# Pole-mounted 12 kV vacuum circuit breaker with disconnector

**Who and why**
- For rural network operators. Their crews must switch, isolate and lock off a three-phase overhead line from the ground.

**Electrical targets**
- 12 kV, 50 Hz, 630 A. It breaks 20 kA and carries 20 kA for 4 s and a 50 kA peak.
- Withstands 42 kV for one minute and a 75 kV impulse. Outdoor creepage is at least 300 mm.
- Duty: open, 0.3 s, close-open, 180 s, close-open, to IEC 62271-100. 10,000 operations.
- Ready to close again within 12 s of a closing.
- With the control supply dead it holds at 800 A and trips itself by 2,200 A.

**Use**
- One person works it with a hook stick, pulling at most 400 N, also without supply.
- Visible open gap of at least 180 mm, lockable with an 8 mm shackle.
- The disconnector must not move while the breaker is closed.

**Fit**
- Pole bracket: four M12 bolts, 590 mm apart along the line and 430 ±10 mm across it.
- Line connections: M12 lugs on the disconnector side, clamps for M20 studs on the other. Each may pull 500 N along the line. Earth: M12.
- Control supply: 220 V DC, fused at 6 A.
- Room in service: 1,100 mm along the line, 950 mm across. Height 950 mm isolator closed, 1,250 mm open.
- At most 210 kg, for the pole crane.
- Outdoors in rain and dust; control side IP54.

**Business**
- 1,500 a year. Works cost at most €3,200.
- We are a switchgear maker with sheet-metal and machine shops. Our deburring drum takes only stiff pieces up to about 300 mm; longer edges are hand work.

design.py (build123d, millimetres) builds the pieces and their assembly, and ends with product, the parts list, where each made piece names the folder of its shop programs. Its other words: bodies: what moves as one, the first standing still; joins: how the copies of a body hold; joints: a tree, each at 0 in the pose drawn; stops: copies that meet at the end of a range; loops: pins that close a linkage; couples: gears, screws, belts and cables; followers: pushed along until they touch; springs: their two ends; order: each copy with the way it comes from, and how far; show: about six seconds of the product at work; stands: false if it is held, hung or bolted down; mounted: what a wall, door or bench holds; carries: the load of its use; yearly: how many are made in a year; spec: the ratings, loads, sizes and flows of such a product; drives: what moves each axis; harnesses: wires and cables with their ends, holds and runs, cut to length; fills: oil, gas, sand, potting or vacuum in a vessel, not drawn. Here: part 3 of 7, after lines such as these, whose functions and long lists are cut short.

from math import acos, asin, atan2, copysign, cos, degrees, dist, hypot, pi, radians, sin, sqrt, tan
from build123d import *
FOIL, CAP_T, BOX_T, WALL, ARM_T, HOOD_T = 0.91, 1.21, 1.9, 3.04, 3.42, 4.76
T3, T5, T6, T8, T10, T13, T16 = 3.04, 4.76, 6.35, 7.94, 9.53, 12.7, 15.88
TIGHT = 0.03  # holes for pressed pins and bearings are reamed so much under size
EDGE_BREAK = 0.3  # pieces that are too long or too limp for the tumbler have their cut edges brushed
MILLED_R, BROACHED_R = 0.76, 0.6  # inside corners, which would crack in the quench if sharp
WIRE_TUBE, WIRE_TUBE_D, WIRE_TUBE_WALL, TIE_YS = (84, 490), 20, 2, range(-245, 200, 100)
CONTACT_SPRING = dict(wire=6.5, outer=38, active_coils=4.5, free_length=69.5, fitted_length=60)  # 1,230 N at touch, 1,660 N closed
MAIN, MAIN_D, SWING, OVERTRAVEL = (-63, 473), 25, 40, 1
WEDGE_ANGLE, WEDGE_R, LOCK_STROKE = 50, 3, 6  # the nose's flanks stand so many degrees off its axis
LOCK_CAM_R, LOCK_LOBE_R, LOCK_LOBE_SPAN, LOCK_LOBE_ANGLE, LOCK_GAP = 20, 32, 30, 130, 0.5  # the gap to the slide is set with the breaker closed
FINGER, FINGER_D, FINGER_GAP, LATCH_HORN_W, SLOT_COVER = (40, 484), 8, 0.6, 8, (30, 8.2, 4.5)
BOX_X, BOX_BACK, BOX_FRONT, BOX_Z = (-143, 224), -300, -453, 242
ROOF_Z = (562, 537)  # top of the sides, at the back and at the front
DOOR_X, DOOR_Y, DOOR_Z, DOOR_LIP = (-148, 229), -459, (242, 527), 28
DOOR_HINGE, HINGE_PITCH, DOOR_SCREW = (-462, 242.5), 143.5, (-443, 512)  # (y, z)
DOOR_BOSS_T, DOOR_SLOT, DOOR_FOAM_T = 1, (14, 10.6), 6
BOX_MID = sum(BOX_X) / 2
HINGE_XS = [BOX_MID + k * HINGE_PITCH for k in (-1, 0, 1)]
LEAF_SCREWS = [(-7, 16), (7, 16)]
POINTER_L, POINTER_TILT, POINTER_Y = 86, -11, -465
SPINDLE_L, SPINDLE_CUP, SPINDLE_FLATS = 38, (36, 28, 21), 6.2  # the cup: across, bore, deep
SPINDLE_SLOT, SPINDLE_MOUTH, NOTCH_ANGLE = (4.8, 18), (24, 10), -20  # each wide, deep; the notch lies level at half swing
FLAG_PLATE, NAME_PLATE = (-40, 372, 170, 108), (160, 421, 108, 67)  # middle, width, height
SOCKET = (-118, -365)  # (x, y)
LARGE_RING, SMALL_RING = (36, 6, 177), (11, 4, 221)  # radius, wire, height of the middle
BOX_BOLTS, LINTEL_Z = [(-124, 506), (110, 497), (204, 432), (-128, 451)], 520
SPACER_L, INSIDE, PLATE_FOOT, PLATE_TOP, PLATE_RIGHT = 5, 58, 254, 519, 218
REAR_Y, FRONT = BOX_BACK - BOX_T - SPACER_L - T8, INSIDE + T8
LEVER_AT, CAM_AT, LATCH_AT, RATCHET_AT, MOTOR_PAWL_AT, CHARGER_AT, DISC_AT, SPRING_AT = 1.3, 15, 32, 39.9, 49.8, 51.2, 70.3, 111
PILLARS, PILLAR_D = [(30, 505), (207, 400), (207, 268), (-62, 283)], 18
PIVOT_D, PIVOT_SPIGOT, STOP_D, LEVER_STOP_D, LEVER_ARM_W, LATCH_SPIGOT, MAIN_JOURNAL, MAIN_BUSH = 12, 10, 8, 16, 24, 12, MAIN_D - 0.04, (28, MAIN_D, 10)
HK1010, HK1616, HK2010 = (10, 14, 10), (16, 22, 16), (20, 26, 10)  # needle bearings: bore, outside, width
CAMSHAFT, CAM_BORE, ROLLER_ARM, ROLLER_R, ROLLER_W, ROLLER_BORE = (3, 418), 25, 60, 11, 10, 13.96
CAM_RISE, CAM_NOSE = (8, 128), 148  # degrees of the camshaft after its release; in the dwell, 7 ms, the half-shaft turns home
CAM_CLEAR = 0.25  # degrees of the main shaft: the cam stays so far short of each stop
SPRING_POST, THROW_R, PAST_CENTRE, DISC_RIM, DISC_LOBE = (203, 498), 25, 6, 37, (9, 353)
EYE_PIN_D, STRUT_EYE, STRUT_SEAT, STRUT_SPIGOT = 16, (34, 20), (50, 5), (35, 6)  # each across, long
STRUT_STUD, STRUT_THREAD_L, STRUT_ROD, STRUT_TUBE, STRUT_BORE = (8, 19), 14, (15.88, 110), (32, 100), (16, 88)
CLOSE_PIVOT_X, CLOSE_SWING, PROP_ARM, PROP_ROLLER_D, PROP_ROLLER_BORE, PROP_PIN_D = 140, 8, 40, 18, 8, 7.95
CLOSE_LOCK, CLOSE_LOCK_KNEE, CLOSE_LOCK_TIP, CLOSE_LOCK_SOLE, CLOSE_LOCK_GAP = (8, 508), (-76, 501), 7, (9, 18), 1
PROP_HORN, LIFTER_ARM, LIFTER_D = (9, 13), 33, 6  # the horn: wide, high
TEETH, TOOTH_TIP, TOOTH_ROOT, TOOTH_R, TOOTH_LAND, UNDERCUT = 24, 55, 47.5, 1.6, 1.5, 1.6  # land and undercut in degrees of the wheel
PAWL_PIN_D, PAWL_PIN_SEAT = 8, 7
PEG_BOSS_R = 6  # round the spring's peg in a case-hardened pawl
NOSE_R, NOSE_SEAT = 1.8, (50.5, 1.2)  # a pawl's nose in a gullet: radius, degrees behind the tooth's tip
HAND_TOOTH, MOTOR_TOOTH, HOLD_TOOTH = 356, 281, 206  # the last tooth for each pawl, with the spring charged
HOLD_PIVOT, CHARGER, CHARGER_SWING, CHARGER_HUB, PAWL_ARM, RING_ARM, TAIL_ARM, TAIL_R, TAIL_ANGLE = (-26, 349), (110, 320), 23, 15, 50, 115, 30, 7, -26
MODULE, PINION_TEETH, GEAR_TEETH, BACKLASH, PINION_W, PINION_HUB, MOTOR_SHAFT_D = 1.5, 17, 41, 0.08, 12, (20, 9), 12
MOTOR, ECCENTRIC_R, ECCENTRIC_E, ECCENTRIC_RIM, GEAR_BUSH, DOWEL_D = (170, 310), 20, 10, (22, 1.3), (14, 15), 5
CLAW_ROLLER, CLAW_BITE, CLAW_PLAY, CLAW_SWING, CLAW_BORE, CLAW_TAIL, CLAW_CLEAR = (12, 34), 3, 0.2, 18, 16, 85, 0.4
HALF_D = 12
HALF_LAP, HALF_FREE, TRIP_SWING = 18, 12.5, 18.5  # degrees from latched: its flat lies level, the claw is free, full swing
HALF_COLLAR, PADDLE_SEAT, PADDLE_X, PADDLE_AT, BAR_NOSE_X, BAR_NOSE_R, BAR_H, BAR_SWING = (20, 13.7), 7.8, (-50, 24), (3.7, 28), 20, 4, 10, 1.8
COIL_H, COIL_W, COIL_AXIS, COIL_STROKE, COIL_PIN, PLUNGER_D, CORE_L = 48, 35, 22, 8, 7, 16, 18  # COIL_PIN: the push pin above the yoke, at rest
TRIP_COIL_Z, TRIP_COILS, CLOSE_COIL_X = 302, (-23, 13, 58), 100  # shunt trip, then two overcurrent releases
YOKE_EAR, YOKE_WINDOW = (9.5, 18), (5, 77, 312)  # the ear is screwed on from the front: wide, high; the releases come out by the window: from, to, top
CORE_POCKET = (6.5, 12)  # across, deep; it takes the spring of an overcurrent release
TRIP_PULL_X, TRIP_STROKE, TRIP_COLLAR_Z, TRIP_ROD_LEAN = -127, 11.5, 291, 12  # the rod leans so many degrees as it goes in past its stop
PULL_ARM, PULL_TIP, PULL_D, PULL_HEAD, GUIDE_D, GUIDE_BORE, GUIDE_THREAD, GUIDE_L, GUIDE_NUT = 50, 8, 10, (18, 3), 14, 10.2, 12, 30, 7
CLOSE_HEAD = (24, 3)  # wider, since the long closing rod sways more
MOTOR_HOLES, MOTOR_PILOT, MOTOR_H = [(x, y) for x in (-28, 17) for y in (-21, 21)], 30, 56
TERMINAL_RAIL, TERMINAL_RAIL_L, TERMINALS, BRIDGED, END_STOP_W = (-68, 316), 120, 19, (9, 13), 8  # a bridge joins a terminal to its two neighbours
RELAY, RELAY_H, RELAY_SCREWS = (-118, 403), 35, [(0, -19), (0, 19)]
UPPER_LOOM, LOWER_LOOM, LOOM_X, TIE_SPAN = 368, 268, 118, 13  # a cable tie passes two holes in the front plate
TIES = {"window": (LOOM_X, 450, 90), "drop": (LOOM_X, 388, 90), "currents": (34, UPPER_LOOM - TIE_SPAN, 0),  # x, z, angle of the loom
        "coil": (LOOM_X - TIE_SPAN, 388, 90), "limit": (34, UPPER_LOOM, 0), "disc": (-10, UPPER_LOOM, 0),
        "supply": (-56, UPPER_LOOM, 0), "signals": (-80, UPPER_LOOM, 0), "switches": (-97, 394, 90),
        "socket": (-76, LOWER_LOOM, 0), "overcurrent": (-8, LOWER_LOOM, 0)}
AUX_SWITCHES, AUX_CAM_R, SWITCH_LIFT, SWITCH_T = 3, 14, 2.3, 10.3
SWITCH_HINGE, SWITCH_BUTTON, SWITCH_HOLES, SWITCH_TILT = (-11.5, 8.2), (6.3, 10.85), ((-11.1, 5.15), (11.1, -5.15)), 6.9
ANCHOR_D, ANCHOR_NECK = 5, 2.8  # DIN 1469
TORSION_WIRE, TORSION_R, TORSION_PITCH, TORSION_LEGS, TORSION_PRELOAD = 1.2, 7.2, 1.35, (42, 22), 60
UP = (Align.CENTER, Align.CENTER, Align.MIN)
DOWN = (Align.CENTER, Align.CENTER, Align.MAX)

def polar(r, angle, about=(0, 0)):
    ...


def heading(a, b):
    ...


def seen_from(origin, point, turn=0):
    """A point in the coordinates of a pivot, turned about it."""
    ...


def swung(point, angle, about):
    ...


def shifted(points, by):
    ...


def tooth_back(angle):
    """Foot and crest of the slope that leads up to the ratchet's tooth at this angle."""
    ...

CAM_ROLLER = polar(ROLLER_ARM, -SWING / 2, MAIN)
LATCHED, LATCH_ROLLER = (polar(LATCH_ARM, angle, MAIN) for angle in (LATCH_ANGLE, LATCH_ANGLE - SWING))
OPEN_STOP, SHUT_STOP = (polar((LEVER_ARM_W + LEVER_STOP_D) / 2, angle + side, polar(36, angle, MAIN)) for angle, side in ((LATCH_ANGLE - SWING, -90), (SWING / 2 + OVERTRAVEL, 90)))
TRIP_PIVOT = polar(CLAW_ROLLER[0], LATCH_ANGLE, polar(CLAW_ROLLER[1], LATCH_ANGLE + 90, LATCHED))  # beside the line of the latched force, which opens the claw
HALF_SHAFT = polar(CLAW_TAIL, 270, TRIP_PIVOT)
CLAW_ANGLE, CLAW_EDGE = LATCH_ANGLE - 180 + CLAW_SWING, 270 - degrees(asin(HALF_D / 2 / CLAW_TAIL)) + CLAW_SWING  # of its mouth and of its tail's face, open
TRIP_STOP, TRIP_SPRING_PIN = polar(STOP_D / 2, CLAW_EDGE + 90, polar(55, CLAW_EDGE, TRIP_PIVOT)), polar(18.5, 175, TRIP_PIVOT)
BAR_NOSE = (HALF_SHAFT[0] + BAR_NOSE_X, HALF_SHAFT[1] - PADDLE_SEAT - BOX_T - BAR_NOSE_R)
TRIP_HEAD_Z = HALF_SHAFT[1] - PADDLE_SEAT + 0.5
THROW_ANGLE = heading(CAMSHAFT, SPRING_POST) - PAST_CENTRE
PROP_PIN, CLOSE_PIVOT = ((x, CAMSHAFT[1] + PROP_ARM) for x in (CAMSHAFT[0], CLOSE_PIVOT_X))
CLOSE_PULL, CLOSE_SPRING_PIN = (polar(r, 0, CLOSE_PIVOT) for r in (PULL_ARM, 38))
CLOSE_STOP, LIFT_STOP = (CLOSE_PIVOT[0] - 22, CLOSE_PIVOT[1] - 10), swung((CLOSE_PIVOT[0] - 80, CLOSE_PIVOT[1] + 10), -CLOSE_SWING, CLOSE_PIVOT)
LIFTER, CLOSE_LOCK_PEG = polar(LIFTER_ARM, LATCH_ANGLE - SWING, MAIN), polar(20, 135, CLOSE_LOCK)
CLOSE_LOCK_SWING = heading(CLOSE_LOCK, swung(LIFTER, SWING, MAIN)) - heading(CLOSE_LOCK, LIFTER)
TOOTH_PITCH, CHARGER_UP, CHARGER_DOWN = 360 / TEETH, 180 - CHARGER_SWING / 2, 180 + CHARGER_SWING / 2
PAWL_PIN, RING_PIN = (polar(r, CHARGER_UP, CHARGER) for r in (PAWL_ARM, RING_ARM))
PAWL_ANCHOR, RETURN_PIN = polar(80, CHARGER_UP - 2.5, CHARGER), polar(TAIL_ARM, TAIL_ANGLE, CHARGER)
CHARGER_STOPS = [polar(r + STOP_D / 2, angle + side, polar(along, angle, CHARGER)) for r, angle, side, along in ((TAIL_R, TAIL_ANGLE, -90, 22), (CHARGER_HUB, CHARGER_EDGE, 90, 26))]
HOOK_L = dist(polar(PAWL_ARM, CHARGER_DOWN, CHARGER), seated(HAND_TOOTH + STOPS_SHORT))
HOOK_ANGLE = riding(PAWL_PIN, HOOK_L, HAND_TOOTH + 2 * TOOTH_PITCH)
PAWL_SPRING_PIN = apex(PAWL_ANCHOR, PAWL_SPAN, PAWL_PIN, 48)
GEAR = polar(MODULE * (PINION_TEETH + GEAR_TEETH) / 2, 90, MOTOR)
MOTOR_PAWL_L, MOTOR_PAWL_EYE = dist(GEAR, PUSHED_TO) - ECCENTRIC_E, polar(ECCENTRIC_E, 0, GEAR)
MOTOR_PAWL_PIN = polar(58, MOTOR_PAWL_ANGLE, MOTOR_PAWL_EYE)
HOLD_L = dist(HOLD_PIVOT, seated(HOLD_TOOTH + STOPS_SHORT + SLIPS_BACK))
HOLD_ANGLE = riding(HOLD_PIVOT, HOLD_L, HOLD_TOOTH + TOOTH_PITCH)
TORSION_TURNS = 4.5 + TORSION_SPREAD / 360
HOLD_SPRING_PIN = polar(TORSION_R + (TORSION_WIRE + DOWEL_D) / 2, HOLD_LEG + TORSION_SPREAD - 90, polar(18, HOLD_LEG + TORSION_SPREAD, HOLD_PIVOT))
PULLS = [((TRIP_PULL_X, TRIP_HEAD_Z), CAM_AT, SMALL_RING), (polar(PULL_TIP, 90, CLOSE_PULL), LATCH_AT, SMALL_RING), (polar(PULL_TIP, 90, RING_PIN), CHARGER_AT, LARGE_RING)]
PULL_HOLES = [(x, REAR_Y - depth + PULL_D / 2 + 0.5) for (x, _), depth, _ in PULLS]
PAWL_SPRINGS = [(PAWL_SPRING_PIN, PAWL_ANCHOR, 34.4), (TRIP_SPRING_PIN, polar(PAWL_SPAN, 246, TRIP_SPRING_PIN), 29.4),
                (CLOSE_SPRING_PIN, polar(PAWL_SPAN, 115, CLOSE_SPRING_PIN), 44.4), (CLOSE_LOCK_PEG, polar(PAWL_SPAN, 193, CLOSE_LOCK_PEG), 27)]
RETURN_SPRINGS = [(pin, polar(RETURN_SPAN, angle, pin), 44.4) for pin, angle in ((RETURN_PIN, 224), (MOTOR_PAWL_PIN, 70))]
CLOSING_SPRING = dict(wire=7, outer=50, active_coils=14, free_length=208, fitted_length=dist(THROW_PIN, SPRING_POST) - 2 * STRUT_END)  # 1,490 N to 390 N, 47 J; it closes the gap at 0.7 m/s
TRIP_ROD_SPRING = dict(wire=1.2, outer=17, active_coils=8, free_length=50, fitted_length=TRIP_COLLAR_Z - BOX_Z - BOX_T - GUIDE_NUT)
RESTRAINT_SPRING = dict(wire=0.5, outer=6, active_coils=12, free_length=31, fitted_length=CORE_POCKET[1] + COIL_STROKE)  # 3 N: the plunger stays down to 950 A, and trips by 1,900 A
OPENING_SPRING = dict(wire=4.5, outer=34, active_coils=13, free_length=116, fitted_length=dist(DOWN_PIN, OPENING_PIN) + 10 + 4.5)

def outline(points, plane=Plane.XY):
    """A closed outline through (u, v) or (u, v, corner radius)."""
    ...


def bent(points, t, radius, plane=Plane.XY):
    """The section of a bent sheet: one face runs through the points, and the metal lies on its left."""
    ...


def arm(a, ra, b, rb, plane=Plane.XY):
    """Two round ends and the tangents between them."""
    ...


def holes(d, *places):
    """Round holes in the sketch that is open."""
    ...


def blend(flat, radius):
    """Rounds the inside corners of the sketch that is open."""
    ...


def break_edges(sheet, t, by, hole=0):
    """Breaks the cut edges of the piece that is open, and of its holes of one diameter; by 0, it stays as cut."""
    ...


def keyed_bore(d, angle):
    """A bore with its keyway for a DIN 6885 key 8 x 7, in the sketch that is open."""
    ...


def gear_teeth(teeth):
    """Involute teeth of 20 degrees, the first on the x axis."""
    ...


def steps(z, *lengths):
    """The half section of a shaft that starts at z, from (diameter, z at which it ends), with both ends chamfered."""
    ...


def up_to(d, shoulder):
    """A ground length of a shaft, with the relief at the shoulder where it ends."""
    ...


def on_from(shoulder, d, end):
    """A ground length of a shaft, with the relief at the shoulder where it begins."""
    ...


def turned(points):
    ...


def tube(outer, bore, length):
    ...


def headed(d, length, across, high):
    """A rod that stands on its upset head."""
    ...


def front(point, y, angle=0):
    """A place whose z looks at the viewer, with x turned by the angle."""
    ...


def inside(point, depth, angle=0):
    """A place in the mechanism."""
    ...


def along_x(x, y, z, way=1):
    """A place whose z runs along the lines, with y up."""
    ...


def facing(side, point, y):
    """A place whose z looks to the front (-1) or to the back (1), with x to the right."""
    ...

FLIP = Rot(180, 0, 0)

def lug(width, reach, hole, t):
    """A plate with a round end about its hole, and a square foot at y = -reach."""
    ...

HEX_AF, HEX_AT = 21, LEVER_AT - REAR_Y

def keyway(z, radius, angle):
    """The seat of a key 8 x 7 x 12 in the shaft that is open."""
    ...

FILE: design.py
def make_interlock_cam():
    """With the breaker closed its lobe stands behind the slide. The lobe is concentric, so a pull on the lever can't turn the main shaft"""
    with BuildPart() as cam:
        with BuildSketch() as flat:
            Circle(LOCK_LOBE_R)
            add(outline([(0, 0), *(polar(2 * LOCK_LOBE_R, s * LOCK_LOBE_SPAN / 2) for s in (-1, 1))]), mode=Mode.INTERSECT)
            fillet(flat.vertices().group_by(Axis.X)[-1], 1.5)
            Circle(LOCK_CAM_R)
            blend(flat, 3)
            holes(MAIN_D, (0, 0))
        extrude(amount=T16 / 2, both=True)
        with Locations(Rot(90, 0, 0)):
            Hole(4)
    return cam.part


def make_slot_cover():
    return tube(*SLOT_COVER)  # it rides on the finger and keeps the slot in the box's back shut


# Mechanism box

ROOF_SLOPE = heading((BOX_FRONT, ROOF_Z[1]), (BOX_BACK, ROOF_Z[0]))


def make_box_shell(edge=EDGE_BREAK):
    """Back and sides in one; origin on the product's middle plane, at the foot of the back."""
    depth = BOX_FRONT - BOX_BACK
    with BuildPart() as shell:
        extrude(bent([(BOX_X[1], depth), (BOX_X[1], 0), (BOX_X[0], 0), (BOX_X[0], depth)], BOX_T, 2), ROOF_Z[0] - BOX_Z - 4 * tan(radians(ROOF_SLOPE)))
        break_edges(shell, BOX_T, edge)
        split(bisect_by=Plane(Pos(0, 0, ROOF_Z[0] - BOX_Z) * Rot(ROOF_SLOPE, 0, 0)), keep=Keep.BOTTOM)
        for d, places in ((9, BOX_BOLTS), (30, [MAIN]), (20.5, [WIRE_TUBE])):
            with Locations(*[front((x, z - BOX_Z), 0) for x, z in places]):
                Hole(d / 2, BOX_T)
        with BuildSketch(Plane.XZ):
            with Locations((FINGER[0] + LOCK_STROKE / 2, FINGER[1] - BOX_Z)):
                SlotCenterToCenter(LOCK_STROKE + 2, FINGER_D + 3)
        extrude(amount=BOX_T, mode=Mode.SUBTRACT)
        with Locations(along_x(0, DOOR_SCREW[0] - BOX_BACK, DOOR_SCREW[1] - BOX_Z)):
            Hole(5.1)
    return shell.part


def make_box_floor():
    """In the product's x and y."""
    left, right, back = BOX_X[0] + BOX_T, BOX_X[1] - BOX_T, BOX_BACK - BOX_T
    with BuildPart() as floor:
        with BuildSketch():
            add(outline([(left, BOX_FRONT), (right, BOX_FRONT), (right, back, 2), (left, back, 2)]))
            holes(28.3, SOCKET)
            holes(GUIDE_D + 0.2, *PULL_HOLES)
            holes(3, *[p for x in HINGE_XS for p in shifted(LEAF_SCREWS, (x, DOOR_HINGE[0]))])  # tapped M3
        extrude(amount=BOX_T)
    return floor.part


def make_box_roof(edge=EDGE_BREAK):
    """It sheds water over the door. Origin under its middle, above the back."""
    with BuildPart() as roof:
        extrude(bent([(16, -8), (16, BOX_T), (-168, BOX_T), (-168, -6)], BOX_T, 2, Plane.YZ), (DOOR_X[1] - DOOR_X[0]) / 2 + 3, both=True)
        break_edges(roof, BOX_T, edge)
    return roof.part


def make_lintel():
    """It closes the front above the door, and takes the top of its gasket"""
    with BuildPart() as lintel:
        Box(BOX_X[1] - BOX_X[0] - 2 * BOX_T, ROOF_Z[1] - LINTEL_Z, BOX_T, align=(Align.CENTER, Align.MIN, Align.MIN))
    return lintel.part


def make_door_boss():
    return turned([(3, -4.5), (5, -4.5), (5, 0), (7, 0), (7, DOOR_BOSS_T), (3, DOOR_BOSS_T)])  # tapped M6


def plate_rivets(plate):
    x, z, width, height = plate
    return [(x + sx * (width / 2 - 5), z + sz * (height / 2 - 5)) for sx in (-1, 1) for sz in (-1, 1)]


def make_door(edge=EDGE_BREAK):
    """In the product's x and z, with the outer face at y = 0."""
    with BuildPart() as door:
        extrude(bent([(DOOR_X[0], DOOR_LIP), (DOOR_X[0], 0), (DOOR_X[1], 0), (DOOR_X[1], DOOR_LIP)], BOX_T, 2, Plane.XY.offset(DOOR_Z[0])), DOOR_Z[1] - DOOR_Z[0])
        with Locations((BOX_MID, 6, DOOR_Z[1])):
            Box(DOOR_X[1] - DOOR_X[0], DOOR_LIP, 4, align=(Align.CENTER, Align.MIN, Align.CENTER), mode=Mode.SUBTRACT)  # the lips swing under the roof
        for d, places in ((14.2, [MAIN]), (3.3, plate_rivets(FLAG_PLATE) + plate_rivets(NAME_PLATE))):
            with Locations(*[front(p, 0) for p in places]):
                Hole(d / 2, BOX_T)
        with BuildSketch(Plane.YZ):
            with Locations((DOOR_SCREW[0] - DOOR_Y, DOOR_SCREW[1])):
                SlotOverall(*DOOR_SLOT, rotation=90)
        extrude(amount=DOOR_X[1], both=True, mode=Mode.SUBTRACT)
        break_edges(door, BOX_T, edge)
    return door.part


def make_door_gasket():
    """Foam on the door, against the lintel and the edges of the sides and the floor"""
    wide, high = DOOR_X[1] - DOOR_X[0] - 8, DOOR_Z[1] - DOOR_Z[0]
    with BuildPart() as gasket:
        with BuildSketch():
            Rectangle(wide, high)
            RectangleRounded(wide - 16, high - 16, 3, mode=Mode.SUBTRACT)
        extrude(amount=DOOR_FOAM_T)
    return gasket.part


def label_plate(plate):
    with BuildPart() as label:
        with BuildSketch():
            RectangleRounded(*plate[2:], 2)
            holes(3.1, *plate_rivets((0, 0, *plate[2:])))
        extrude(amount=FOIL)
    return label.part


def make_position_plate(edge=EDGE_BREAK):
    with BuildPart() as plate:
        add(label_plate(FLAG_PLATE))
        break_edges(plate, FOIL, edge)
    return plate.part


def make_rating_plate():
    return label_plate(NAME_PLATE)


def make_pointer_boss():
    return turned([(5, -8), (7, -8), (7, 0), (9, 0), (9, 5.7), (5, 5.7)])


def spindle_blank():
    across, bore, deep = SPINDLE_CUP
    with BuildPart() as blank:
        revolve(steps(-SPINDLE_L, (across, -14.3), (9.95, 0), (8, BOX_T - 0.1), (6, BOX_T + 6)), Axis.Z)  # M6
        with Locations((0, 0, -SPINDLE_L)):
            Hole(bore / 2, deep)
    return blank.part


def make_pointer_spindle():
    """It rides in the door, and its notch leaves the main shaft's pin when the door opens. The pointer sits at z = 0."""
    (wide, deep), (mouth, lead) = SPINDLE_SLOT, SPINDLE_MOUTH
    with BuildPart() as spindle:
        add(spindle_blank())
        with BuildSketch(Plane((0, 0, -SPINDLE_L), polar(1, NOTCH_ANGLE + 90), polar(1, NOTCH_ANGLE))):
            SlotOverall(2 * deep, wide, rotation=90)
            add(outline([(-mouth / 2, 0), (mouth / 2, 0), (wide / 2, lead), (-wide / 2, lead)]))
        extrude(amount=SPINDLE_CUP[0], mode=Mode.SUBTRACT)
        with PolarLocations(SPINDLE_FLATS / 2 + 1, 2, POINTER_TILT):
            Box(2, 8, BOX_T, align=UP, mode=Mode.SUBTRACT)
    return spindle.part


def make_pointer():
    neck = 15 - POINTER_L
    with BuildPart() as pointer:
        with BuildSketch():
            add(arm((0, 0), 9.5, (0, neck), 3.5))
            add(outline([(-7.5, neck + 1), (0, -POINTER_L, 1), (7.5, neck + 1)]))
        extrude(amount=BOX_T)
        with BuildSketch():
            Circle(4.1)
            Rectangle(SPINDLE_FLATS + 0.1, 10, mode=Mode.INTERSECT)
        extrude(amount=BOX_T, mode=Mode.SUBTRACT)
    return pointer.part


def pull_ring(radius, wire, _):
    with BuildPart() as ring:
        Torus(radius, wire / 2)
    return ring.part


def make_large_ring():
    return pull_ring(*LARGE_RING)


def make_small_ring():
    return pull_ring(*SMALL_RING)


def pull_rod(end, _, ring, upset):
    """It hangs on its arm by the head; the hole for its ring is at z = 0"""
    radius, wire, z = ring
    head = end[1] - z - radius
    with BuildPart() as rod:
        with Locations(Pos(0, 0, head + upset[1]) * FLIP):
            add(headed(PULL_D, head + upset[1] + wire + 2, *upset))
        with Locations(Rot(0, 90, 0)):
            Hole(wire / 2 + 0.8)
    return rod.part


def make_trip_rod():
    """A spring under its collar keeps the head off the paddle; the shoulder ends its stroke on the guide"""
    (radius, wire, z), (across, high) = SMALL_RING, PULL_HEAD
    shoulder, collar, head = (level - z - radius for level in (BOX_Z + GUIDE_L + TRIP_STROKE, TRIP_COLLAR_Z, TRIP_HEAD_Z))
    with BuildPart() as rod:
        revolve(steps(-wire - 2, (PULL_D, shoulder), (GUIDE_D, collar), (across, collar + high), (PULL_D, head), (across, head + high)), Axis.Z)
        with Locations(Rot(0, 90, 0)):
            Hole(wire / 2 + 0.8)
    return rod.part


def make_closing_rod():
    return pull_rod(*PULLS[1], CLOSE_HEAD)


def make_charging_rod():
    return pull_rod(*PULLS[2], PULL_HEAD)


def make_rod_guide():
    with BuildPart() as guide:
        revolve(steps(-2, (19, 0), (GUIDE_D, GUIDE_THREAD), (12.5, GUIDE_L)), Axis.Z)  # M14 x 1
        Hole(GUIDE_BORE / 2)
    return guide.part


# Spring mechanism
# The ring's pawl or the motor's winds the camshaft until the closing spring has passed its dead centre and leans on the prop.
# Freed, the cam swings the main lever into the claw, whose tail the half-shaft catches; the cam then runs clear of its roller.
# It trips free: while a release holds the half-shaft open, the claw finds no hold, and the breaker opens again behind the cam.

BAR_AT = COIL_AXIS - T5 / 2
PIVOTS = [CLOSE_PIVOT, HOLD_PIVOT, CHARGER, GEAR, CLOSE_LOCK]
PIVOT_CLIPS = [(LATCH_AT - 1.35, RATCHET_AT - 1.35), (RATCHET_AT - 1.35, CHARGER_AT - 1.35), (BAR_AT - 1.35, BAR_AT + T5 + 0.15, CHARGER_AT - 1.35), (RATCHET_AT - 1.35,),
               (LATCH_AT - 1.35, RATCHET_AT - 1.35)]
FRAME_ANCHORS = [*PAWL_SPRINGS[1:], *RETURN_SPRINGS]
ROD_STOP = (TRIP_PULL_X, TRIP_HEAD_Z + PULL_HEAD[1] + STOP_D / 2)
# A release stands upright, origin on top of its yoke, whose back is at +y
RELEASES = [*(Pos(x, REAR_Y - COIL_AXIS, TRIP_COIL_Z) for x in TRIP_COILS),
            Pos(CLOSE_COIL_X, REAR_Y - INSIDE + COIL_AXIS, CLOSE_PIVOT[1] - 9 - COIL_PIN) * Rot(0, 0, 180)]
YOKES = [RELEASES[0], RELEASES[1] * Location((0, 0, -COIL_H), (0, 180, 0)), *RELEASES[2:]]  # one is turned over, so that two ears share a gap
YOKE_R, YOKE_LEG, YOKE_SCREWS = 2.5, 15, [(-9, -COIL_H / 2), (9, -COIL_H / 2)]
EAR_Z = YOKE_R + T3 + YOKE_EAR[1] / 2 - COIL_H
EAR_SCREWS = [(-COIL_W / 2 - 5, EAR_Z + s * 4.5) for s in (-1, 1)]
YOKE_SEATS = [*(yoke * front(p, COIL_AXIS - T3) for yoke in YOKES[:3] for p in EAR_SCREWS), *(YOKES[3] * facing(1, p, COIL_AXIS + T8) for p in YOKE_SCREWS)]
YOKE_HOLES = [(seat.position.X, seat.position.Z) for seat in YOKE_SEATS]
SWITCH_ROLLER = polar(3.6, SWITCH_TILT + 90, polar(25, SWITCH_TILT, SWITCH_HINGE))
# A switch lies with its z toward the plate and its roller on its cam: three under the main shaft, one beside the crank disc
SWITCHES = [inside(shaft, FRONT + k * SWITCH_T, turn) * Location((0, -r - 2.4), (0, 180, 0)) * Pos(*SWITCH_ROLLER).inverse()
            for shaft, r, turn, k in [*((MAIN, AUX_CAM_R, 0, k + 1) for k in range(AUX_SWITCHES)), (CAMSHAFT, DISC_RIM, 90, 1)]]
SWITCH_SCREWS = [place * Pos(*hole) * FLIP for place in SWITCHES[-2:] for hole in SWITCH_HOLES]
RAIL_SCREWS = [(TERMINAL_RAIL[0] + s * (TERMINAL_RAIL_L / 2 - 7), TERMINAL_RAIL[1]) for s in (-1, 1)]

def shared_holes():
    """What both plates of the mechanism have, bored as a pair."""
    holes(HK2010[1] - TIGHT, CAMSHAFT)
    holes(HK1010[1] - TIGHT, HALF_SHAFT)
    holes(EYE_PIN_D, SPRING_POST)
    holes(LATCH_SPIGOT, TRIP_PIVOT)
    holes(PIVOT_SPIGOT, *PIVOTS)
    holes(8.5, *PILLARS)


def make_rear_plate():
    """Its bush centres it on the main shaft, and takes the thrust of cam and claw."""
    with BuildPart() as plate:
        with BuildSketch():
            add(outline([(-138, PLATE_FOOT, 8), (PLATE_RIGHT, PLATE_FOOT, 8), (PLATE_RIGHT, PLATE_TOP, 8), (-138, PLATE_TOP, 8)]))
            shared_holes()
            holes(MAIN_BUSH[0] - TIGHT, MAIN)
            holes(22, WIRE_TUBE)
            with Locations(polar(LOCK_STROKE / 2, 0, FINGER)):
                SlotCenterToCenter(LOCK_STROKE + 3, FINGER_D + 0.3, mode=Mode.SUBTRACT)
            holes(LEVER_STOP_D - TIGHT, OPEN_STOP, SHUT_STOP)
            holes(9, *BOX_BOLTS)
            holes(STOP_D - TIGHT, TRIP_STOP, CLOSE_STOP, LIFT_STOP, ROD_STOP)
            holes(ANCHOR_D, *[anchor for _, anchor, _ in FRAME_ANCHORS])
            holes(4, *YOKE_HOLES[:6])  # tapped M4
        extrude(amount=T8)
    return plate.part


def make_front_plate():
    """The releases' leads and screws lie behind its two notches. The motor and the box's bolts are reached from the front too."""
    notches = [p for left, right, top in ((-51, -15, 286), YOKE_WINDOW) for p in ((left, PLATE_FOOT, 3), (left, top, 8), (right, top, 8), (right, PLATE_FOOT, 3))]
    with BuildPart() as plate:
        with BuildSketch():
            add(outline([(-132, 290, 8), (-94, 290, 8), (-86, PLATE_FOOT, 5), *notches, (PLATE_RIGHT, PLATE_FOOT, 8), (PLATE_RIGHT, PLATE_TOP, 8),
                         (-6, PLATE_TOP, 8), (-30, 456, 8), (-100, 456, 8), (-112, 430, 8), (-132, 430, 8)]))
            with Locations((102, 486)):
                RectangleRounded(66, 44, 10, mode=Mode.SUBTRACT)  # for the transformers' leads
            with Locations((160, 405)):
                RectangleRounded(50, 70, 10, mode=Mode.SUBTRACT)  # for the closing coil's
            shared_holes()
            holes(MOTOR_PILOT, MOTOR)  # it centres the motor, and the pinion passes
            holes(6, *shifted(MOTOR_HOLES, MOTOR))  # tapped M6
            add(arm(BOX_BOLTS[2], 9.5, (PLATE_RIGHT + 10, BOX_BOLTS[2][1]), 14), mode=Mode.SUBTRACT)  # for a socket spanner
            holes(STOP_D - TIGHT, *CHARGER_STOPS)
            holes(4.5, *YOKE_HOLES[6:], *[polar(TIE_SPAN / 2, angle + side, (x, z)) for x, z, angle in TIES.values() for side in (-90, 90)])
            holes(4, *RAIL_SCREWS)  # tapped M4
            holes(3, *[(screw.position.X, screw.position.Z) for screw in SWITCH_SCREWS], *shifted(RELAY_SCREWS, RELAY))  # tapped M3
        extrude(amount=T8)
    return plate.part


def make_plate_spacer():
    return tube(20, 8.5, SPACER_L)


def make_pillar():
    with BuildPart() as pillar:
        revolve(steps(0, (PILLAR_D, INSIDE)), Axis.Z)
        with Locations((0, 0, 0), (0, 0, INSIDE)):
            Hole(4, 18)  # tapped M8
    return pillar.part


EYE_CLIPS, CLAW_CLIP = (SPRING_AT - HK1616[2] / 2 - 1.3, SPRING_AT + HK1616[2] / 2 + 0.2), CAM_AT + T10 + 0.15


def grooved(d, *depths):
    """Lengths of a shaft of 16, each as far as a groove for DIN 471 16."""
    return [length for depth in depths for length in ((d, depth), (15.2, depth + 1.1))]


def make_spring_post():
    """A pillar that runs on through the front plate to carry the closing spring's strut."""
    d = EYE_PIN_D - 0.03
    with BuildPart() as post:
        revolve(steps(0.5 - T8, (d, 0), (22, INSIDE), *grooved(d, *EYE_CLIPS), (d, EYE_CLIPS[1] + 4)), Axis.Z)
    return post.part


def make_strut_eye():
    with BuildPart() as eye:
        add(lug(*STRUT_EYE, HK1616[1] - TIGHT, T16))
        with Locations(Location((0, -STRUT_EYE[1], T16 / 2), (90, 0, 0))):
            Hole(STRUT_STUD[0] / 2, STRUT_EYE[1])  # tapped M8
    return eye.part


def make_strut_seat():
    with BuildPart() as seat:
        revolve(steps(0, STRUT_SEAT, (STRUT_SPIGOT[0], STRUT_SEAT[1] + STRUT_SPIGOT[1])), Axis.Z)
        Hole(STRUT_STUD[0] / 2 + 0.1)
    return seat.part


def strut_half(body):
    """Its M8 stud, under z = 0, draws the spring's seat against the eye."""
    with BuildPart() as half:
        revolve(steps(-STRUT_STUD[1], (STRUT_STUD[0], 0), body), Axis.Z)
    return half.part


def make_strut_rod():
    return strut_half(STRUT_ROD)


def make_strut_tube():
    (_, length), (bore, deep) = STRUT_TUBE, STRUT_BORE
    with BuildPart() as sleeve:
        add(strut_half(STRUT_TUBE))
        with Locations((0, 0, length)):
            Hole(bore / 2, deep)
        with Locations(Location((0, 0, length - deep + 6), (0, 90, 0))):
            Hole(2)  # vent
    return sleeve.part


def make_latch_shaft():
    spigot, d = LATCH_SPIGOT - 0.03, CLAW_BORE - 0.05
    with BuildPart() as shaft:
        revolve(steps(0.5 - T8, (spigot, 0), (20, CAM_AT - 0.1), *grooved(d, CLAW_CLIP), (d, INSIDE), (spigot, FRONT - 0.5)), Axis.Z)
    return shaft.part


def make_pivot_shaft():
    """One shaft serves all five pivots; the grooves are for DIN 6799 10."""
    grooves = sorted({depth for pair in PIVOT_CLIPS for depth in pair})
    spigot, d = PIVOT_SPIGOT - 0.03, PIVOT_D - 0.05
    with BuildPart() as shaft:
        revolve(steps(0.5 - T8, (spigot, 0), *[s for depth in grooves for s in ((d, depth), (10, depth + 1.25))], (d, INSIDE), (spigot, FRONT - 0.5)), Axis.Z)
    return shaft.part


KEY_ANGLE = 200  # under the cam's lobe
CAM_HOLES, RATCHET_HOLES = [polar(36, 195), polar(47, 220)], [(-27, 0), (27, 0)]  # for their fixtures
JOURNAL_D, CAM_SEAT_D, CAMSHAFT_KEYS = HK2010[0], CAM_BORE + 0.03, (CAM_AT + T13 / 2, RATCHET_AT + T16 / 2)
SHIM = (28, JOURNAL_D + 0.1, 1)  # DIN 988


def camshaft_blank():
    rear, fore = SHIM[2] + 0.15, INSIDE - SHIM[2] - 0.15
    with BuildPart() as shaft:
        revolve(steps(-11.5, *up_to(JOURNAL_D, rear), *up_to(CAM_SEAT_D, CAM_AT + T13), (32, RATCHET_AT), *on_from(RATCHET_AT, CAM_SEAT_D, fore),
                      *on_from(fore, JOURNAL_D, DISC_AT + T13)), Axis.Z)
    return shaft.part


def make_camshaft():
    with BuildPart() as shaft:
        add(camshaft_blank())
        for depth in CAMSHAFT_KEYS:
            keyway(depth, CAM_BORE / 2, KEY_ANGLE)
        with Locations(Pos(0, 0, DISC_AT + T13 / 2) * Rot(0, 0, THROW_ANGLE) * Rot(90, 0, 0)):
            Hole(3)
    return shaft.part


def cam_lift(turn):
    """How far the cam has swung the main shaft. It eases off as the contact springs take up."""
    risen = min(max((turn - CAM_RISE[0]) / (CAM_RISE[1] - CAM_RISE[0]), 0), 1)
    return (SWING + OVERTRAVEL) * (1 - cos(pi * risen**0.9)) / 2 - CAM_CLEAR


def cam_point(turn):
    """Where the cam touches the roller when it has turned so far."""
    def roller(at):
        return seen_from(CAMSHAFT, swung(CAM_ROLLER, cam_lift(at), MAIN), at)
    return polar(ROLLER_R, heading(roller(turn - 0.01), roller(turn + 0.01)) + 90, roller(turn))


def make_closing_cam():
    rise = [cam_point(turn) for turn in range(CAM_RISE[0], CAM_RISE[1] + 1, 6)]
    base, nose = hypot(*rise[0]), cam_point(CAM_NOSE)
    root = polar(base, heading((0, 0), nose) - 4)
    with BuildPart() as cam:
        with BuildSketch() as flat:
            with BuildLine():
                for k in range(0, len(rise) - 1, 2):
                    ThreePointArc(*rise[k:k + 3])
                ThreePointArc(rise[-1], cam_point(CAM_NOSE - 4), nose)
                Line(nose, root)
                ThreePointArc(root, (base, 0), rise[0])
            make_face()
            fillet(flat.vertices().sort_by_distance((*root, 0))[0], 4)
            fillet(flat.vertices().sort_by_distance((*nose, 0))[0], 2)
            keyed_bore(CAM_BORE, KEY_ANGLE)
            holes(6.6, *CAM_HOLES)
        extrude(amount=T13)
    return cam.part


def ratchet_teeth():
    """One tooth is left out, so that the ring's pawl idles once the spring is charged."""
    points = []
    for angle in (HAND_TOOTH - k * TOOTH_PITCH for k in reversed(range(TEETH))):
        foot, crest = tooth_back(angle)
        points += [(*foot, TOOTH_R)] + [crest, (*polar(TOOTH_TIP, angle), 0.5)] * ((angle - TOOTH_PITCH) % 360 != HAND_TOOTH)
    return outline(points)


RATCHET_STEP = MOTOR_PAWL_AT - RATCHET_AT - MILLED_R  # the motor's pawl runs in front of the other two


def ratchet_gap():
    """What is milled off another tooth, for the motor's pawl to idle in."""
    (foot, _), (next_foot, crest) = (tooth_back(MOTOR_TOOTH + k * TOOTH_PITCH) for k in (1, 2))
    with BuildPart() as gap:
        extrude(outline([polar(TOOTH_TIP, MOTOR_TOOTH), (*foot, TOOTH_R), (*next_foot, TOOTH_R), crest, polar(TOOTH_TIP + 10, MOTOR_TOOTH + TOOTH_PITCH)],
                        Plane.XY.offset(RATCHET_STEP)), T16)
        fillet(gap.edges().group_by(Axis.Z)[0], MILLED_R)
    return gap.part


def make_ratchet_wheel():
    with BuildPart() as wheel:
        extrude(ratchet_teeth(), T16)
        add(ratchet_gap(), mode=Mode.SUBTRACT)
        with BuildSketch():
            Circle(2 * TOOTH_TIP)
            keyed_bore(CAM_BORE, KEY_ANGLE)
            holes(PROP_PIN_D - TIGHT, (0, PROP_ARM))
            holes(6.6, *RATCHET_HOLES)
        extrude(amount=T16, mode=Mode.INTERSECT)
    return wheel.part


def make_latch_pin():
    """It carries the roller that stops against the closing latch; its head ends at z = 0."""
    with BuildPart() as pin:
        revolve(steps(-2, (14, 0), *on_from(0, PROP_PIN_D, 20)), Axis.Z)
    return pin.part


def make_prop_roller():
    with BuildPart() as roller:
        revolve(steps(0, (PROP_ROLLER_D, RATCHET_AT - LATCH_AT)), Axis.Z)
        Hole(PROP_ROLLER_BORE / 2)
    return roller.part


def lobed(radius, start, end, ramp, corner):
    """The rim of a cam that presses a switch between two angles."""
    with BuildSketch() as flat:
        with BuildLine():
            lobe = CenterArc((0, 0), radius + SWITCH_LIFT, start, end - start)
            base = CenterArc((0, 0), radius, end + ramp, 360 + start - end - 2 * ramp)
            Line(lobe @ 1, base @ 0)
            Line(base @ 1, lobe @ 0)
        make_face()
        blend(flat, corner)
    return flat.sketch


def make_crank_disc():
    """The hollow in its rim lets the limit switch stop the motor."""
    with BuildPart() as disc:
        with BuildSketch():
            add(lobed(DISC_RIM, *DISC_LOBE, 5, 3))
            holes(JOURNAL_D, (0, 0))
            holes(EYE_PIN_D - TIGHT, polar(THROW_R, THROW_ANGLE))
        extrude(amount=T13)
        with Locations(Pos(0, 0, T13 / 2) * Rot(0, 0, THROW_ANGLE) * Rot(90, 0, 0)):
            Hole(3)
    return disc.part


def make_crank_pin():
    """The needles of the strut's eye run on it. A circlip behind the disc keeps it from working out of its seat."""
    collar, clip = EYE_CLIPS[0] + 1.1 - DISC_AT, EYE_CLIPS[1] - DISC_AT
    with BuildPart() as pin:
        revolve(steps(-2.8, *grooved(EYE_PIN_D, -1.1), *up_to(EYE_PIN_D, T13), (21, collar), *on_from(collar, EYE_PIN_D, clip), grooved(EYE_PIN_D, clip)[1], (EYE_PIN_D, clip + 4)), Axis.Z)
    return pin.part


def make_main_lever():
    """One roller is for the cam, the other for the trip latch; a dowel lifts the closing lock."""
    rollers = [seen_from(MAIN, p) for p in (CAM_ROLLER, LATCH_ROLLER)]
    with BuildPart() as lever:
        with BuildSketch() as flat:
            Circle(22)
            for roller in rollers:
                add(arm((0, 0), LEVER_ARM_W / 2, roller, LEVER_ARM_W / 2))
            blend(flat, 8)
            RegularPolygon(HEX_AF / 2, 6, major_radius=False, mode=Mode.SUBTRACT)
            holes(10 - TIGHT, *rollers)
            holes(LIFTER_D - TIGHT, seen_from(MAIN, LIFTER))
        extrude(amount=T13)
    return lever.part


def make_roller():
    with BuildPart() as roller:
        revolve(steps(0, (2 * ROLLER_R, ROLLER_W)), Axis.Z)
        Hole(ROLLER_BORE / 2)  # seat of an HK1010
    return roller.part


def make_roller_pin():
    with BuildPart() as pin:
        revolve(steps(-T13, *up_to(HK1010[0], ROLLER_W + 0.8), (18, ROLLER_W + 2.8)), Axis.Z)
    return pin.part


def make_trip_latch():
    """A claw, its mouth along x. The roller turns it by the long jaw until the tail has passed the half-shaft, and then hangs on the short one."""
    (x, y), edge, rim = CLAW_ROLLER, CLAW_EDGE - CLAW_ANGLE, CLAW_TAIL - CLAW_CLEAR
    long_jaw, short_jaw, throat, tip = y - ROLLER_R - CLAW_PLAY, y + ROLLER_R, x - ROLLER_R - 2.5, x + CLAW_BITE
    with BuildPart() as latch:
        with BuildSketch() as flat:
            with BuildLine():
                fan = CenterArc((0, 0), rim, edge - CLAW_SWING - 3, CLAW_SWING + 3)
                Polyline(fan @ 1, (0, 0), (-15, 10), fan @ 0)
            make_face()
            Circle(16)
            add(outline([(10, 0), (x + 20, long_jaw - 8, 4), (x + 20, long_jaw, 2), (throat, long_jaw, 9), (throat, short_jaw, 9), (tip, short_jaw, 1),
                         (tip, short_jaw + 7, 4), (x - 8, short_jaw + 13, 8), (-15, short_jaw + 11, 14), (-15, 0)]))
            blend(flat, 3)
            holes(CLAW_BORE, (0, 0))
            holes(ANCHOR_D, seen_from(TRIP_PIVOT, TRIP_SPRING_PIN, -CLAW_ANGLE))
        extrude(amount=T10)
    return latch.part


HALF_CUP_AT = 0.2 - T8  # the far end of the rear needle bearing
HALF_SHOULDER, HALF_NOTCH = HALF_CUP_AT + HK1010[2] + 0.15, (CAM_AT - 0.7, CAM_AT + T10 + 0.7)
PADDLE_SCREW_AT = (PADDLE_AT[0] + HALF_COLLAR[1]) / 2


def trip_shaft_blank():
    fore = INSIDE - HALF_SHOULDER
    with BuildPart() as shaft:
        revolve(steps(0.5 - T8, *up_to(HK1010[0], HALF_SHOULDER), HALF_COLLAR, *on_from(HALF_COLLAR[1], HALF_D, fore), *on_from(fore, HK1010[0], FRONT - 0.5)), Axis.Z)
    return shaft.part


def make_trip_shaft():
    """The half-shaft: the claw's tail bears on what the notch leaves of it. The paddle lies under its collar, against a shoulder."""
    (near, far), (across, end) = HALF_NOTCH, HALF_COLLAR
    with BuildPart() as shaft:
        add(trip_shaft_blank())
        notch = outline([(0, near, MILLED_R), (HALF_D, near), (HALF_D, far), (0, far, MILLED_R)], Plane.YZ.rotated((0, 0, -HALF_LAP)))
        extrude(notch, HALF_D, both=True, mode=Mode.SUBTRACT)
        with Locations(*[(0, s * (PADDLE_SEAT + 2), PADDLE_AT[0] - 0.1) for s in (-1, 1)]):
            Box(across, 4, end, align=UP, mode=Mode.SUBTRACT)
        with Locations(Location((0, 0, PADDLE_SCREW_AT), (90, 0, 0))):
            Hole(2.15)
    return shaft.part


def make_trip_paddle():
    """Across the half-shaft and along it. The trip rod pulls the long wing down, or the trip bar lifts the short one."""
    (left, right), (back, fore) = PADDLE_X, PADDLE_AT
    with BuildPart() as paddle:
        with BuildSketch():
            add(outline([(-9, back, 2), (9, back, 2), (right, CAM_AT, 3), (right, fore, 2), (-9, fore), (left, CAM_AT + 8, 2), (left, CAM_AT, 2), (-9, CAM_AT, 4)]))
            holes(4.3, (0, PADDLE_SCREW_AT))
        extrude(amount=BOX_T)
    return paddle.part


def make_trip_bar():
    """It lies over the three releases, and is level when one has lifted it. At rest its heel stands on a pillar."""
    middle = TRIP_COIL_Z + COIL_PIN + COIL_STROKE + BAR_H / 2
    root, knee = (seen_from(CHARGER, (x, middle), BAR_SWING) for x in (CHARGER[0], TRIP_COILS[0] - 15))
    nose, heel = (seen_from(CHARGER, p) for p in (BAR_NOSE, polar(PILLAR_D / 2 + BAR_NOSE_R, 90, PILLARS[-1])))
    ankle = polar(12, 0, heel)
    with BuildPart() as bar:
        with BuildSketch() as flat:
            Circle(PIVOT_D)
            add([arm(root, BAR_H / 2, knee, BAR_H / 2), arm(knee, BAR_H / 2, ankle, BAR_NOSE_R), *(arm(heel, BAR_NOSE_R, p, BAR_NOSE_R) for p in (ankle, nose))])
            blend(flat, 2)
            holes(PIVOT_D, (0, 0))
        extrude(amount=T5)
    return bar.part


def make_closing_latch():
    """A prop: the roller on the ratchet wheel stops against its end. One horn is for the interlock's finger, the other for the closing lock."""
    left, top = seen_from(CLOSE_PIVOT, (FINGER[0] + FINGER_D / 2 + FINGER_GAP, FINGER[1] - FINGER_D / 2 - FINGER_GAP))
    end, (wide, high) = PROP_PIN[0] + PROP_ROLLER_D / 2 - CLOSE_PIVOT[0], PROP_HORN
    pull, spring = (seen_from(CLOSE_PIVOT, p) for p in (CLOSE_PULL, CLOSE_SPRING_PIN))
    with BuildPart() as latch:
        with BuildSketch() as flat:
            add(outline([(0, 6), (left + LATCH_HORN_W, 6), (left + LATCH_HORN_W, top, 1), (left, top, 0.5), (left, 6),
                         (end + wide, 6), (end + wide, high, 1), (end, high, 0.5), (end, -4, 1), (end + 20, -6), (0, -6)]))
            Circle(12)
            add(arm((0, 0), PULL_TIP, pull, PULL_TIP))
            blend(flat, 1.5)
            holes(PIVOT_D, (0, 0))
            holes(ANCHOR_D, spring)
        extrude(amount=T6)
    return latch.part


def make_closing_lock():
    """With the breaker closed its foot stands over the closing latch, so that neither ring nor coil can free the spring."""
    knee, peg = (seen_from(CLOSE_LOCK, p) for p in (CLOSE_LOCK_KNEE, CLOSE_LOCK_PEG))
    tip = seen_from(CLOSE_LOCK, polar(LIFTER_D / 2 + CLOSE_LOCK_TIP, heading(CLOSE_LOCK, LIFTER) - 90, LIFTER))
    heel, toe = (seen_from(CLOSE_LOCK, (x, CLOSE_PIVOT[1] + PROP_HORN[1] + CLOSE_LOCK_GAP), -CLOSE_LOCK_SWING) for x in CLOSE_LOCK_SOLE)
    with BuildPart() as lock:
        with BuildSketch() as flat:
            add([arm((0, 0), 11, peg, 6), arm((0, 0), 7, knee, 5), arm(knee, 5, tip, CLOSE_LOCK_TIP)])
            add(outline([(-7, 0), (*heel, 1), (*toe, 1), (6, 0)]))
            blend(flat, 2)
            holes(PIVOT_D, (0, 0))
            holes(ANCHOR_D, peg)
        extrude(amount=T6)
    return lock.part


def make_charging_lever():
    """The ring pulls its long arm down; the spring on its tail brings it back."""
    pawl, anchor, ring, spring = (seen_from(CHARGER, p) for p in (PAWL_PIN, PAWL_ANCHOR, RING_PIN, RETURN_PIN))
    with BuildPart() as lever:
        with BuildSketch() as flat:
            add(arm((0, 0), CHARGER_HUB, ring, PULL_TIP))
            add(arm((0, 0), TAIL_R, spring, TAIL_R))
            blend(flat, 3)
            holes(PIVOT_D, (0, 0))
            holes(PAWL_PIN_SEAT, pawl)
            holes(ANCHOR_D, anchor, spring)
        extrude(amount=T6)
    return lever.part


def make_pawl_pin():
    with BuildPart() as pin:
        revolve(steps(RATCHET_AT - 2.2, (12, RATCHET_AT - 0.2), (PAWL_PIN_D - 0.05, CHARGER_AT), (PAWL_PIN_SEAT + TIGHT, CHARGER_AT + T6)), Axis.Z)
    return pin.part


def beak(reach, *flanks):
    """Three corners of a pawl whose nose lies on the x axis, from the heading and the length of its two flanks."""
    (first, near), (second, far) = flanks
    tip = polar(-NOSE_R / sin(radians(abs(first - second) / 2)), (first + second) / 2, (reach, 0))
    return [(*polar(near, first, tip), 2), (*tip, NOSE_R), (*polar(far, second, tip), 4)]


def make_driving_pawl():
    """A hook that draws the ratchet wheel round by one tooth for each pull on the ring."""
    hook, knee, back = beak(HOOK_L, (-68, 14), (-32, 22)), HOOK_L - 30, -21
    peg = seen_from(PAWL_PIN, PAWL_SPRING_PIN, -HOOK_ANGLE)
    with BuildPart() as pawl:
        with BuildSketch() as flat:
            add(outline([(0, 7), (knee, hook[0][1], 30), *hook, (HOOK_L + 13, back, 8), (knee, back, 30), (0, -7)]))
            Circle(10)
            with Locations(peg):
                Circle(PEG_BOSS_R)
            blend(flat, 3)
            holes(PAWL_PIN_D, (0, 0))
            holes(ANCHOR_D, peg)
        extrude(amount=T10)
    return pawl.part


def make_motor_pawl():
    """Its eye rides on the eccentric, and it pushes the ratchet wheel on by one tooth a turn."""
    peg = (dist(MOTOR_PAWL_EYE, MOTOR_PAWL_PIN), 0)
    with BuildPart() as pawl:
        with BuildSketch() as flat:
            add(outline([(0, -10), *beak(MOTOR_PAWL_L, (174, 30), (138, 19)), (0, 8)]))
            Circle(ECCENTRIC_R + 6)
            with Locations(peg):
                Circle(PEG_BOSS_R)
            blend(flat, 10)
            holes(2 * ECCENTRIC_R, (0, 0))
            holes(ANCHOR_D, peg)
        extrude(amount=T6)
    return pawl.part


def make_holding_pawl():
    spring = seen_from(HOLD_PIVOT, HOLD_SPRING_PIN, -HOLD_ANGLE)
    with BuildPart() as pawl:
        with BuildSketch() as flat:
            add(outline([(0, -6), *beak(HOLD_L, (160, 20), (116, 17)), (0, 8)]))
            add(arm((0, 0), 11, spring, 7))
            blend(flat, 3)
            holes(PIVOT_D, (0, 0))
            holes(DOWEL_D - TIGHT, spring)
        extrude(amount=T10)
    return pawl.part


ECCENTRIC_AT, PINION_AT, GEAR_BORE = RATCHET_AT + T10, RATCHET_AT + T10 - PINION_W, GEAR_BUSH[0] - TIGHT
ECCENTRIC_RACE, GEAR_DOWELS = (2 * ECCENTRIC_R - 0.08, MOTOR_PAWL_AT + T6 + 0.2 - ECCENTRIC_AT), [polar(19, angle) for angle in (-25, 25)]


def eccentric_blank():
    """Its rim keeps the pawl's eye on it."""
    rim, thick = ECCENTRIC_RIM
    with BuildPart() as blank:
        revolve(steps(0, *up_to(*ECCENTRIC_RACE), (2 * rim, ECCENTRIC_RACE[1] + thick)), Axis.Z)
    return blank.part


def make_eccentric():
    with BuildPart() as eccentric:
        with Locations((ECCENTRIC_E, 0)):
            add(eccentric_blank())
        Hole(GEAR_BORE / 2)
        with Locations(*GEAR_DOWELS):
            Hole(DOWEL_D / 2)
    return eccentric.part


def make_gear_wheel():
    with BuildPart() as wheel:
        with BuildSketch():
            add(gear_teeth(GEAR_TEETH), rotation=-90)
            holes(GEAR_BORE, (0, 0))
            holes(DOWEL_D - TIGHT, *GEAR_DOWELS)
        extrude(amount=T10)
    return wheel.part


def make_pinion():
    """Its hub lies under z = 0."""
    across, long = PINION_HUB
    with BuildPart() as pinion:
        with BuildSketch():
            add(gear_teeth(PINION_TEETH), rotation=-90)
        extrude(amount=PINION_W)
        Cylinder(across / 2, long, align=DOWN)
        Hole(MOTOR_SHAFT_D / 2)
        with Locations(Location((0, 0, -long / 2), (0, 90, 0))):
            Hole(2)
    return pinion.part


def make_switch_cam():
    """Its lobe presses the auxiliary switches when the breaker is closed."""
    high, length = AUX_CAM_R + SWITCH_LIFT, AUX_SWITCHES * SWITCH_T - 2
    with BuildPart() as cam:
        with BuildSketch():
            add(lobed(AUX_CAM_R, 215, 236, 20, 7))
            holes(12, (0, 0))
        extrude(amount=length)
        with Locations(Location((0, 0, SWITCH_T - 1), (-90, 0, 0))):
            Cylinder(2, high, align=UP, mode=Mode.SUBTRACT)  # tapped M4
    return cam.part


def make_release_yoke():
    with BuildPart() as yoke:
        extrude(bent([(-YOKE_LEG, -COIL_H), (COIL_AXIS, -COIL_H), (COIL_AXIS, 0), (-YOKE_LEG, 0)], T3, YOKE_R, Plane.YZ), COIL_W / 2, both=True)
        with BuildSketch(Plane.XZ.offset(-COIL_AXIS)) as ear:
            with Locations((-COIL_W / 2, EAR_Z)):
                Rectangle(*YOKE_EAR, align=(Align.MAX, Align.CENTER))
            fillet(ear.vertices().group_by(Axis.X)[0], 2)
            holes(4.3, *EAR_SCREWS)
        extrude(amount=T3)
        Hole(PLUNGER_D / 2)
        with Locations(*[Location((x, COIL_AXIS, z), (90, 0, 0)) for x, z in YOKE_SCREWS]):
            Hole(2, T3)  # tapped M4
    return yoke.part


def make_release_core():
    seat, pole, (pocket, deep) = PLUNGER_D / 2 + TIGHT / 2, PLUNGER_D / 2 - 0.05, CORE_POCKET
    return turned([(2.1, 2), (9.5, 2), (9.5, 0), (seat, 0), (seat, -T3), (pole, -T3 - 1), (pole, -CORE_L),
                   (pocket / 2, -CORE_L), (pocket / 2, deep - CORE_L), (2.1, deep - CORE_L)])


BOBBIN_BORE, BOBBIN_RIM, BOBBIN_H = PLUNGER_D + 0.05, 1.35, COIL_H - 2 * T3 - 0.2
WINDING = (34, 18.6, BOBBIN_H - 3)
BOBBIN_ROOT, BOBBIN_MOUTH = 0.7, 1.9  # radii where a flange meets the barrel: under the winding, and at the bore


def make_release_bobbin():
    half = [(BOBBIN_BORE / 2 + 0.2, 0, BOBBIN_MOUTH), (WINDING[0] / 2, 0), (WINDING[0] / 2, BOBBIN_RIM), (WINDING[1] / 2, 1.5, BOBBIN_ROOT)]
    return turned([(BOBBIN_BORE / 2, BOBBIN_H / 2), *half, *((r, BOBBIN_H - z, *radius) for r, z, *radius in half[::-1])])


def release_winding():
    """The room that the wire fills on its bobbin."""
    outer, bore, length = WINDING
    return turned([(bore / 2, 0, BOBBIN_ROOT), (outer / 2, 0), (outer / 2, length), (bore / 2, length, BOBBIN_ROOT)])


def make_shunt_winding():
    return release_winding()  # 220 V DC, short duty


def make_overcurrent_winding():
    return release_winding()  # 5 A without end, from a current transformer


PLUNGER_TOP, PUSH_PIN_D, PUSH_PIN_GRIP = -CORE_L - COIL_STROKE, 4, 10


def make_release_plunger():
    """It hangs on the clip of its push pin, and falls back by its weight."""
    with BuildPart() as plunger:
        revolve(steps(-COIL_H - COIL_STROKE, (PLUNGER_D - 0.15, PLUNGER_TOP)), Axis.Z)
        with Locations((0, 0, PLUNGER_TOP)):
            Hole((PUSH_PIN_D - TIGHT) / 2, PUSH_PIN_GRIP + 2)
    return plunger.part


def make_push_pin():
    """Brass, so that it doesn't bridge the magnet's gap."""
    with BuildPart() as pin:
        revolve(steps(PLUNGER_TOP - PUSH_PIN_GRIP, (PUSH_PIN_D, 2), (3.2, 2.7), (PUSH_PIN_D, COIL_PIN)), Axis.Z)  # groove for DIN 6799 3.2
    return pin.part


def coil_spring(spring):
    return tube(spring["outer"], spring["outer"] - 2 * spring["wire"], spring["fitted_length"])


def hook_spring(spring):
    """The coils, and a loop at each end as far as the middle of its wire"""
    wire, outer, length = spring["wire"], spring["outer"], spring["fitted_length"]
    r = (outer - wire) / 2
    with BuildPart() as coils:
        with BuildLine(Plane.XZ) as loop:
            Line((r, 2 * r), (r, r))
            JernArc((r, r), (0, -1), r, -235)
        with BuildSketch(Plane((r, 0, 2 * r))):
            Circle(wire / 2 - 0.02)
        hook = sweep(path=loop.line)
        with Locations(Location((0, 0, length), (180, 0, 0))):
            add(hook)
        with Locations((0, 0, 2 * r - wire / 2)):
            add(tube(outer, outer - 2 * wire, length - 4 * r + wire))
        Box(2 * outer, 2 * outer, length, align=UP, mode=Mode.INTERSECT)
    return coils.part


def make_contact_spring():
    return coil_spring(CONTACT_SPRING)


def make_opening_spring():
    return hook_spring(OPENING_SPRING)


def make_closing_spring():
    return coil_spring(CLOSING_SPRING)


def make_trip_rod_spring():
    return coil_spring(TRIP_ROD_SPRING)


def make_restraint_spring():
    return coil_spring(RESTRAINT_SPRING)


TORSION_H = TORSION_TURNS * TORSION_PITCH
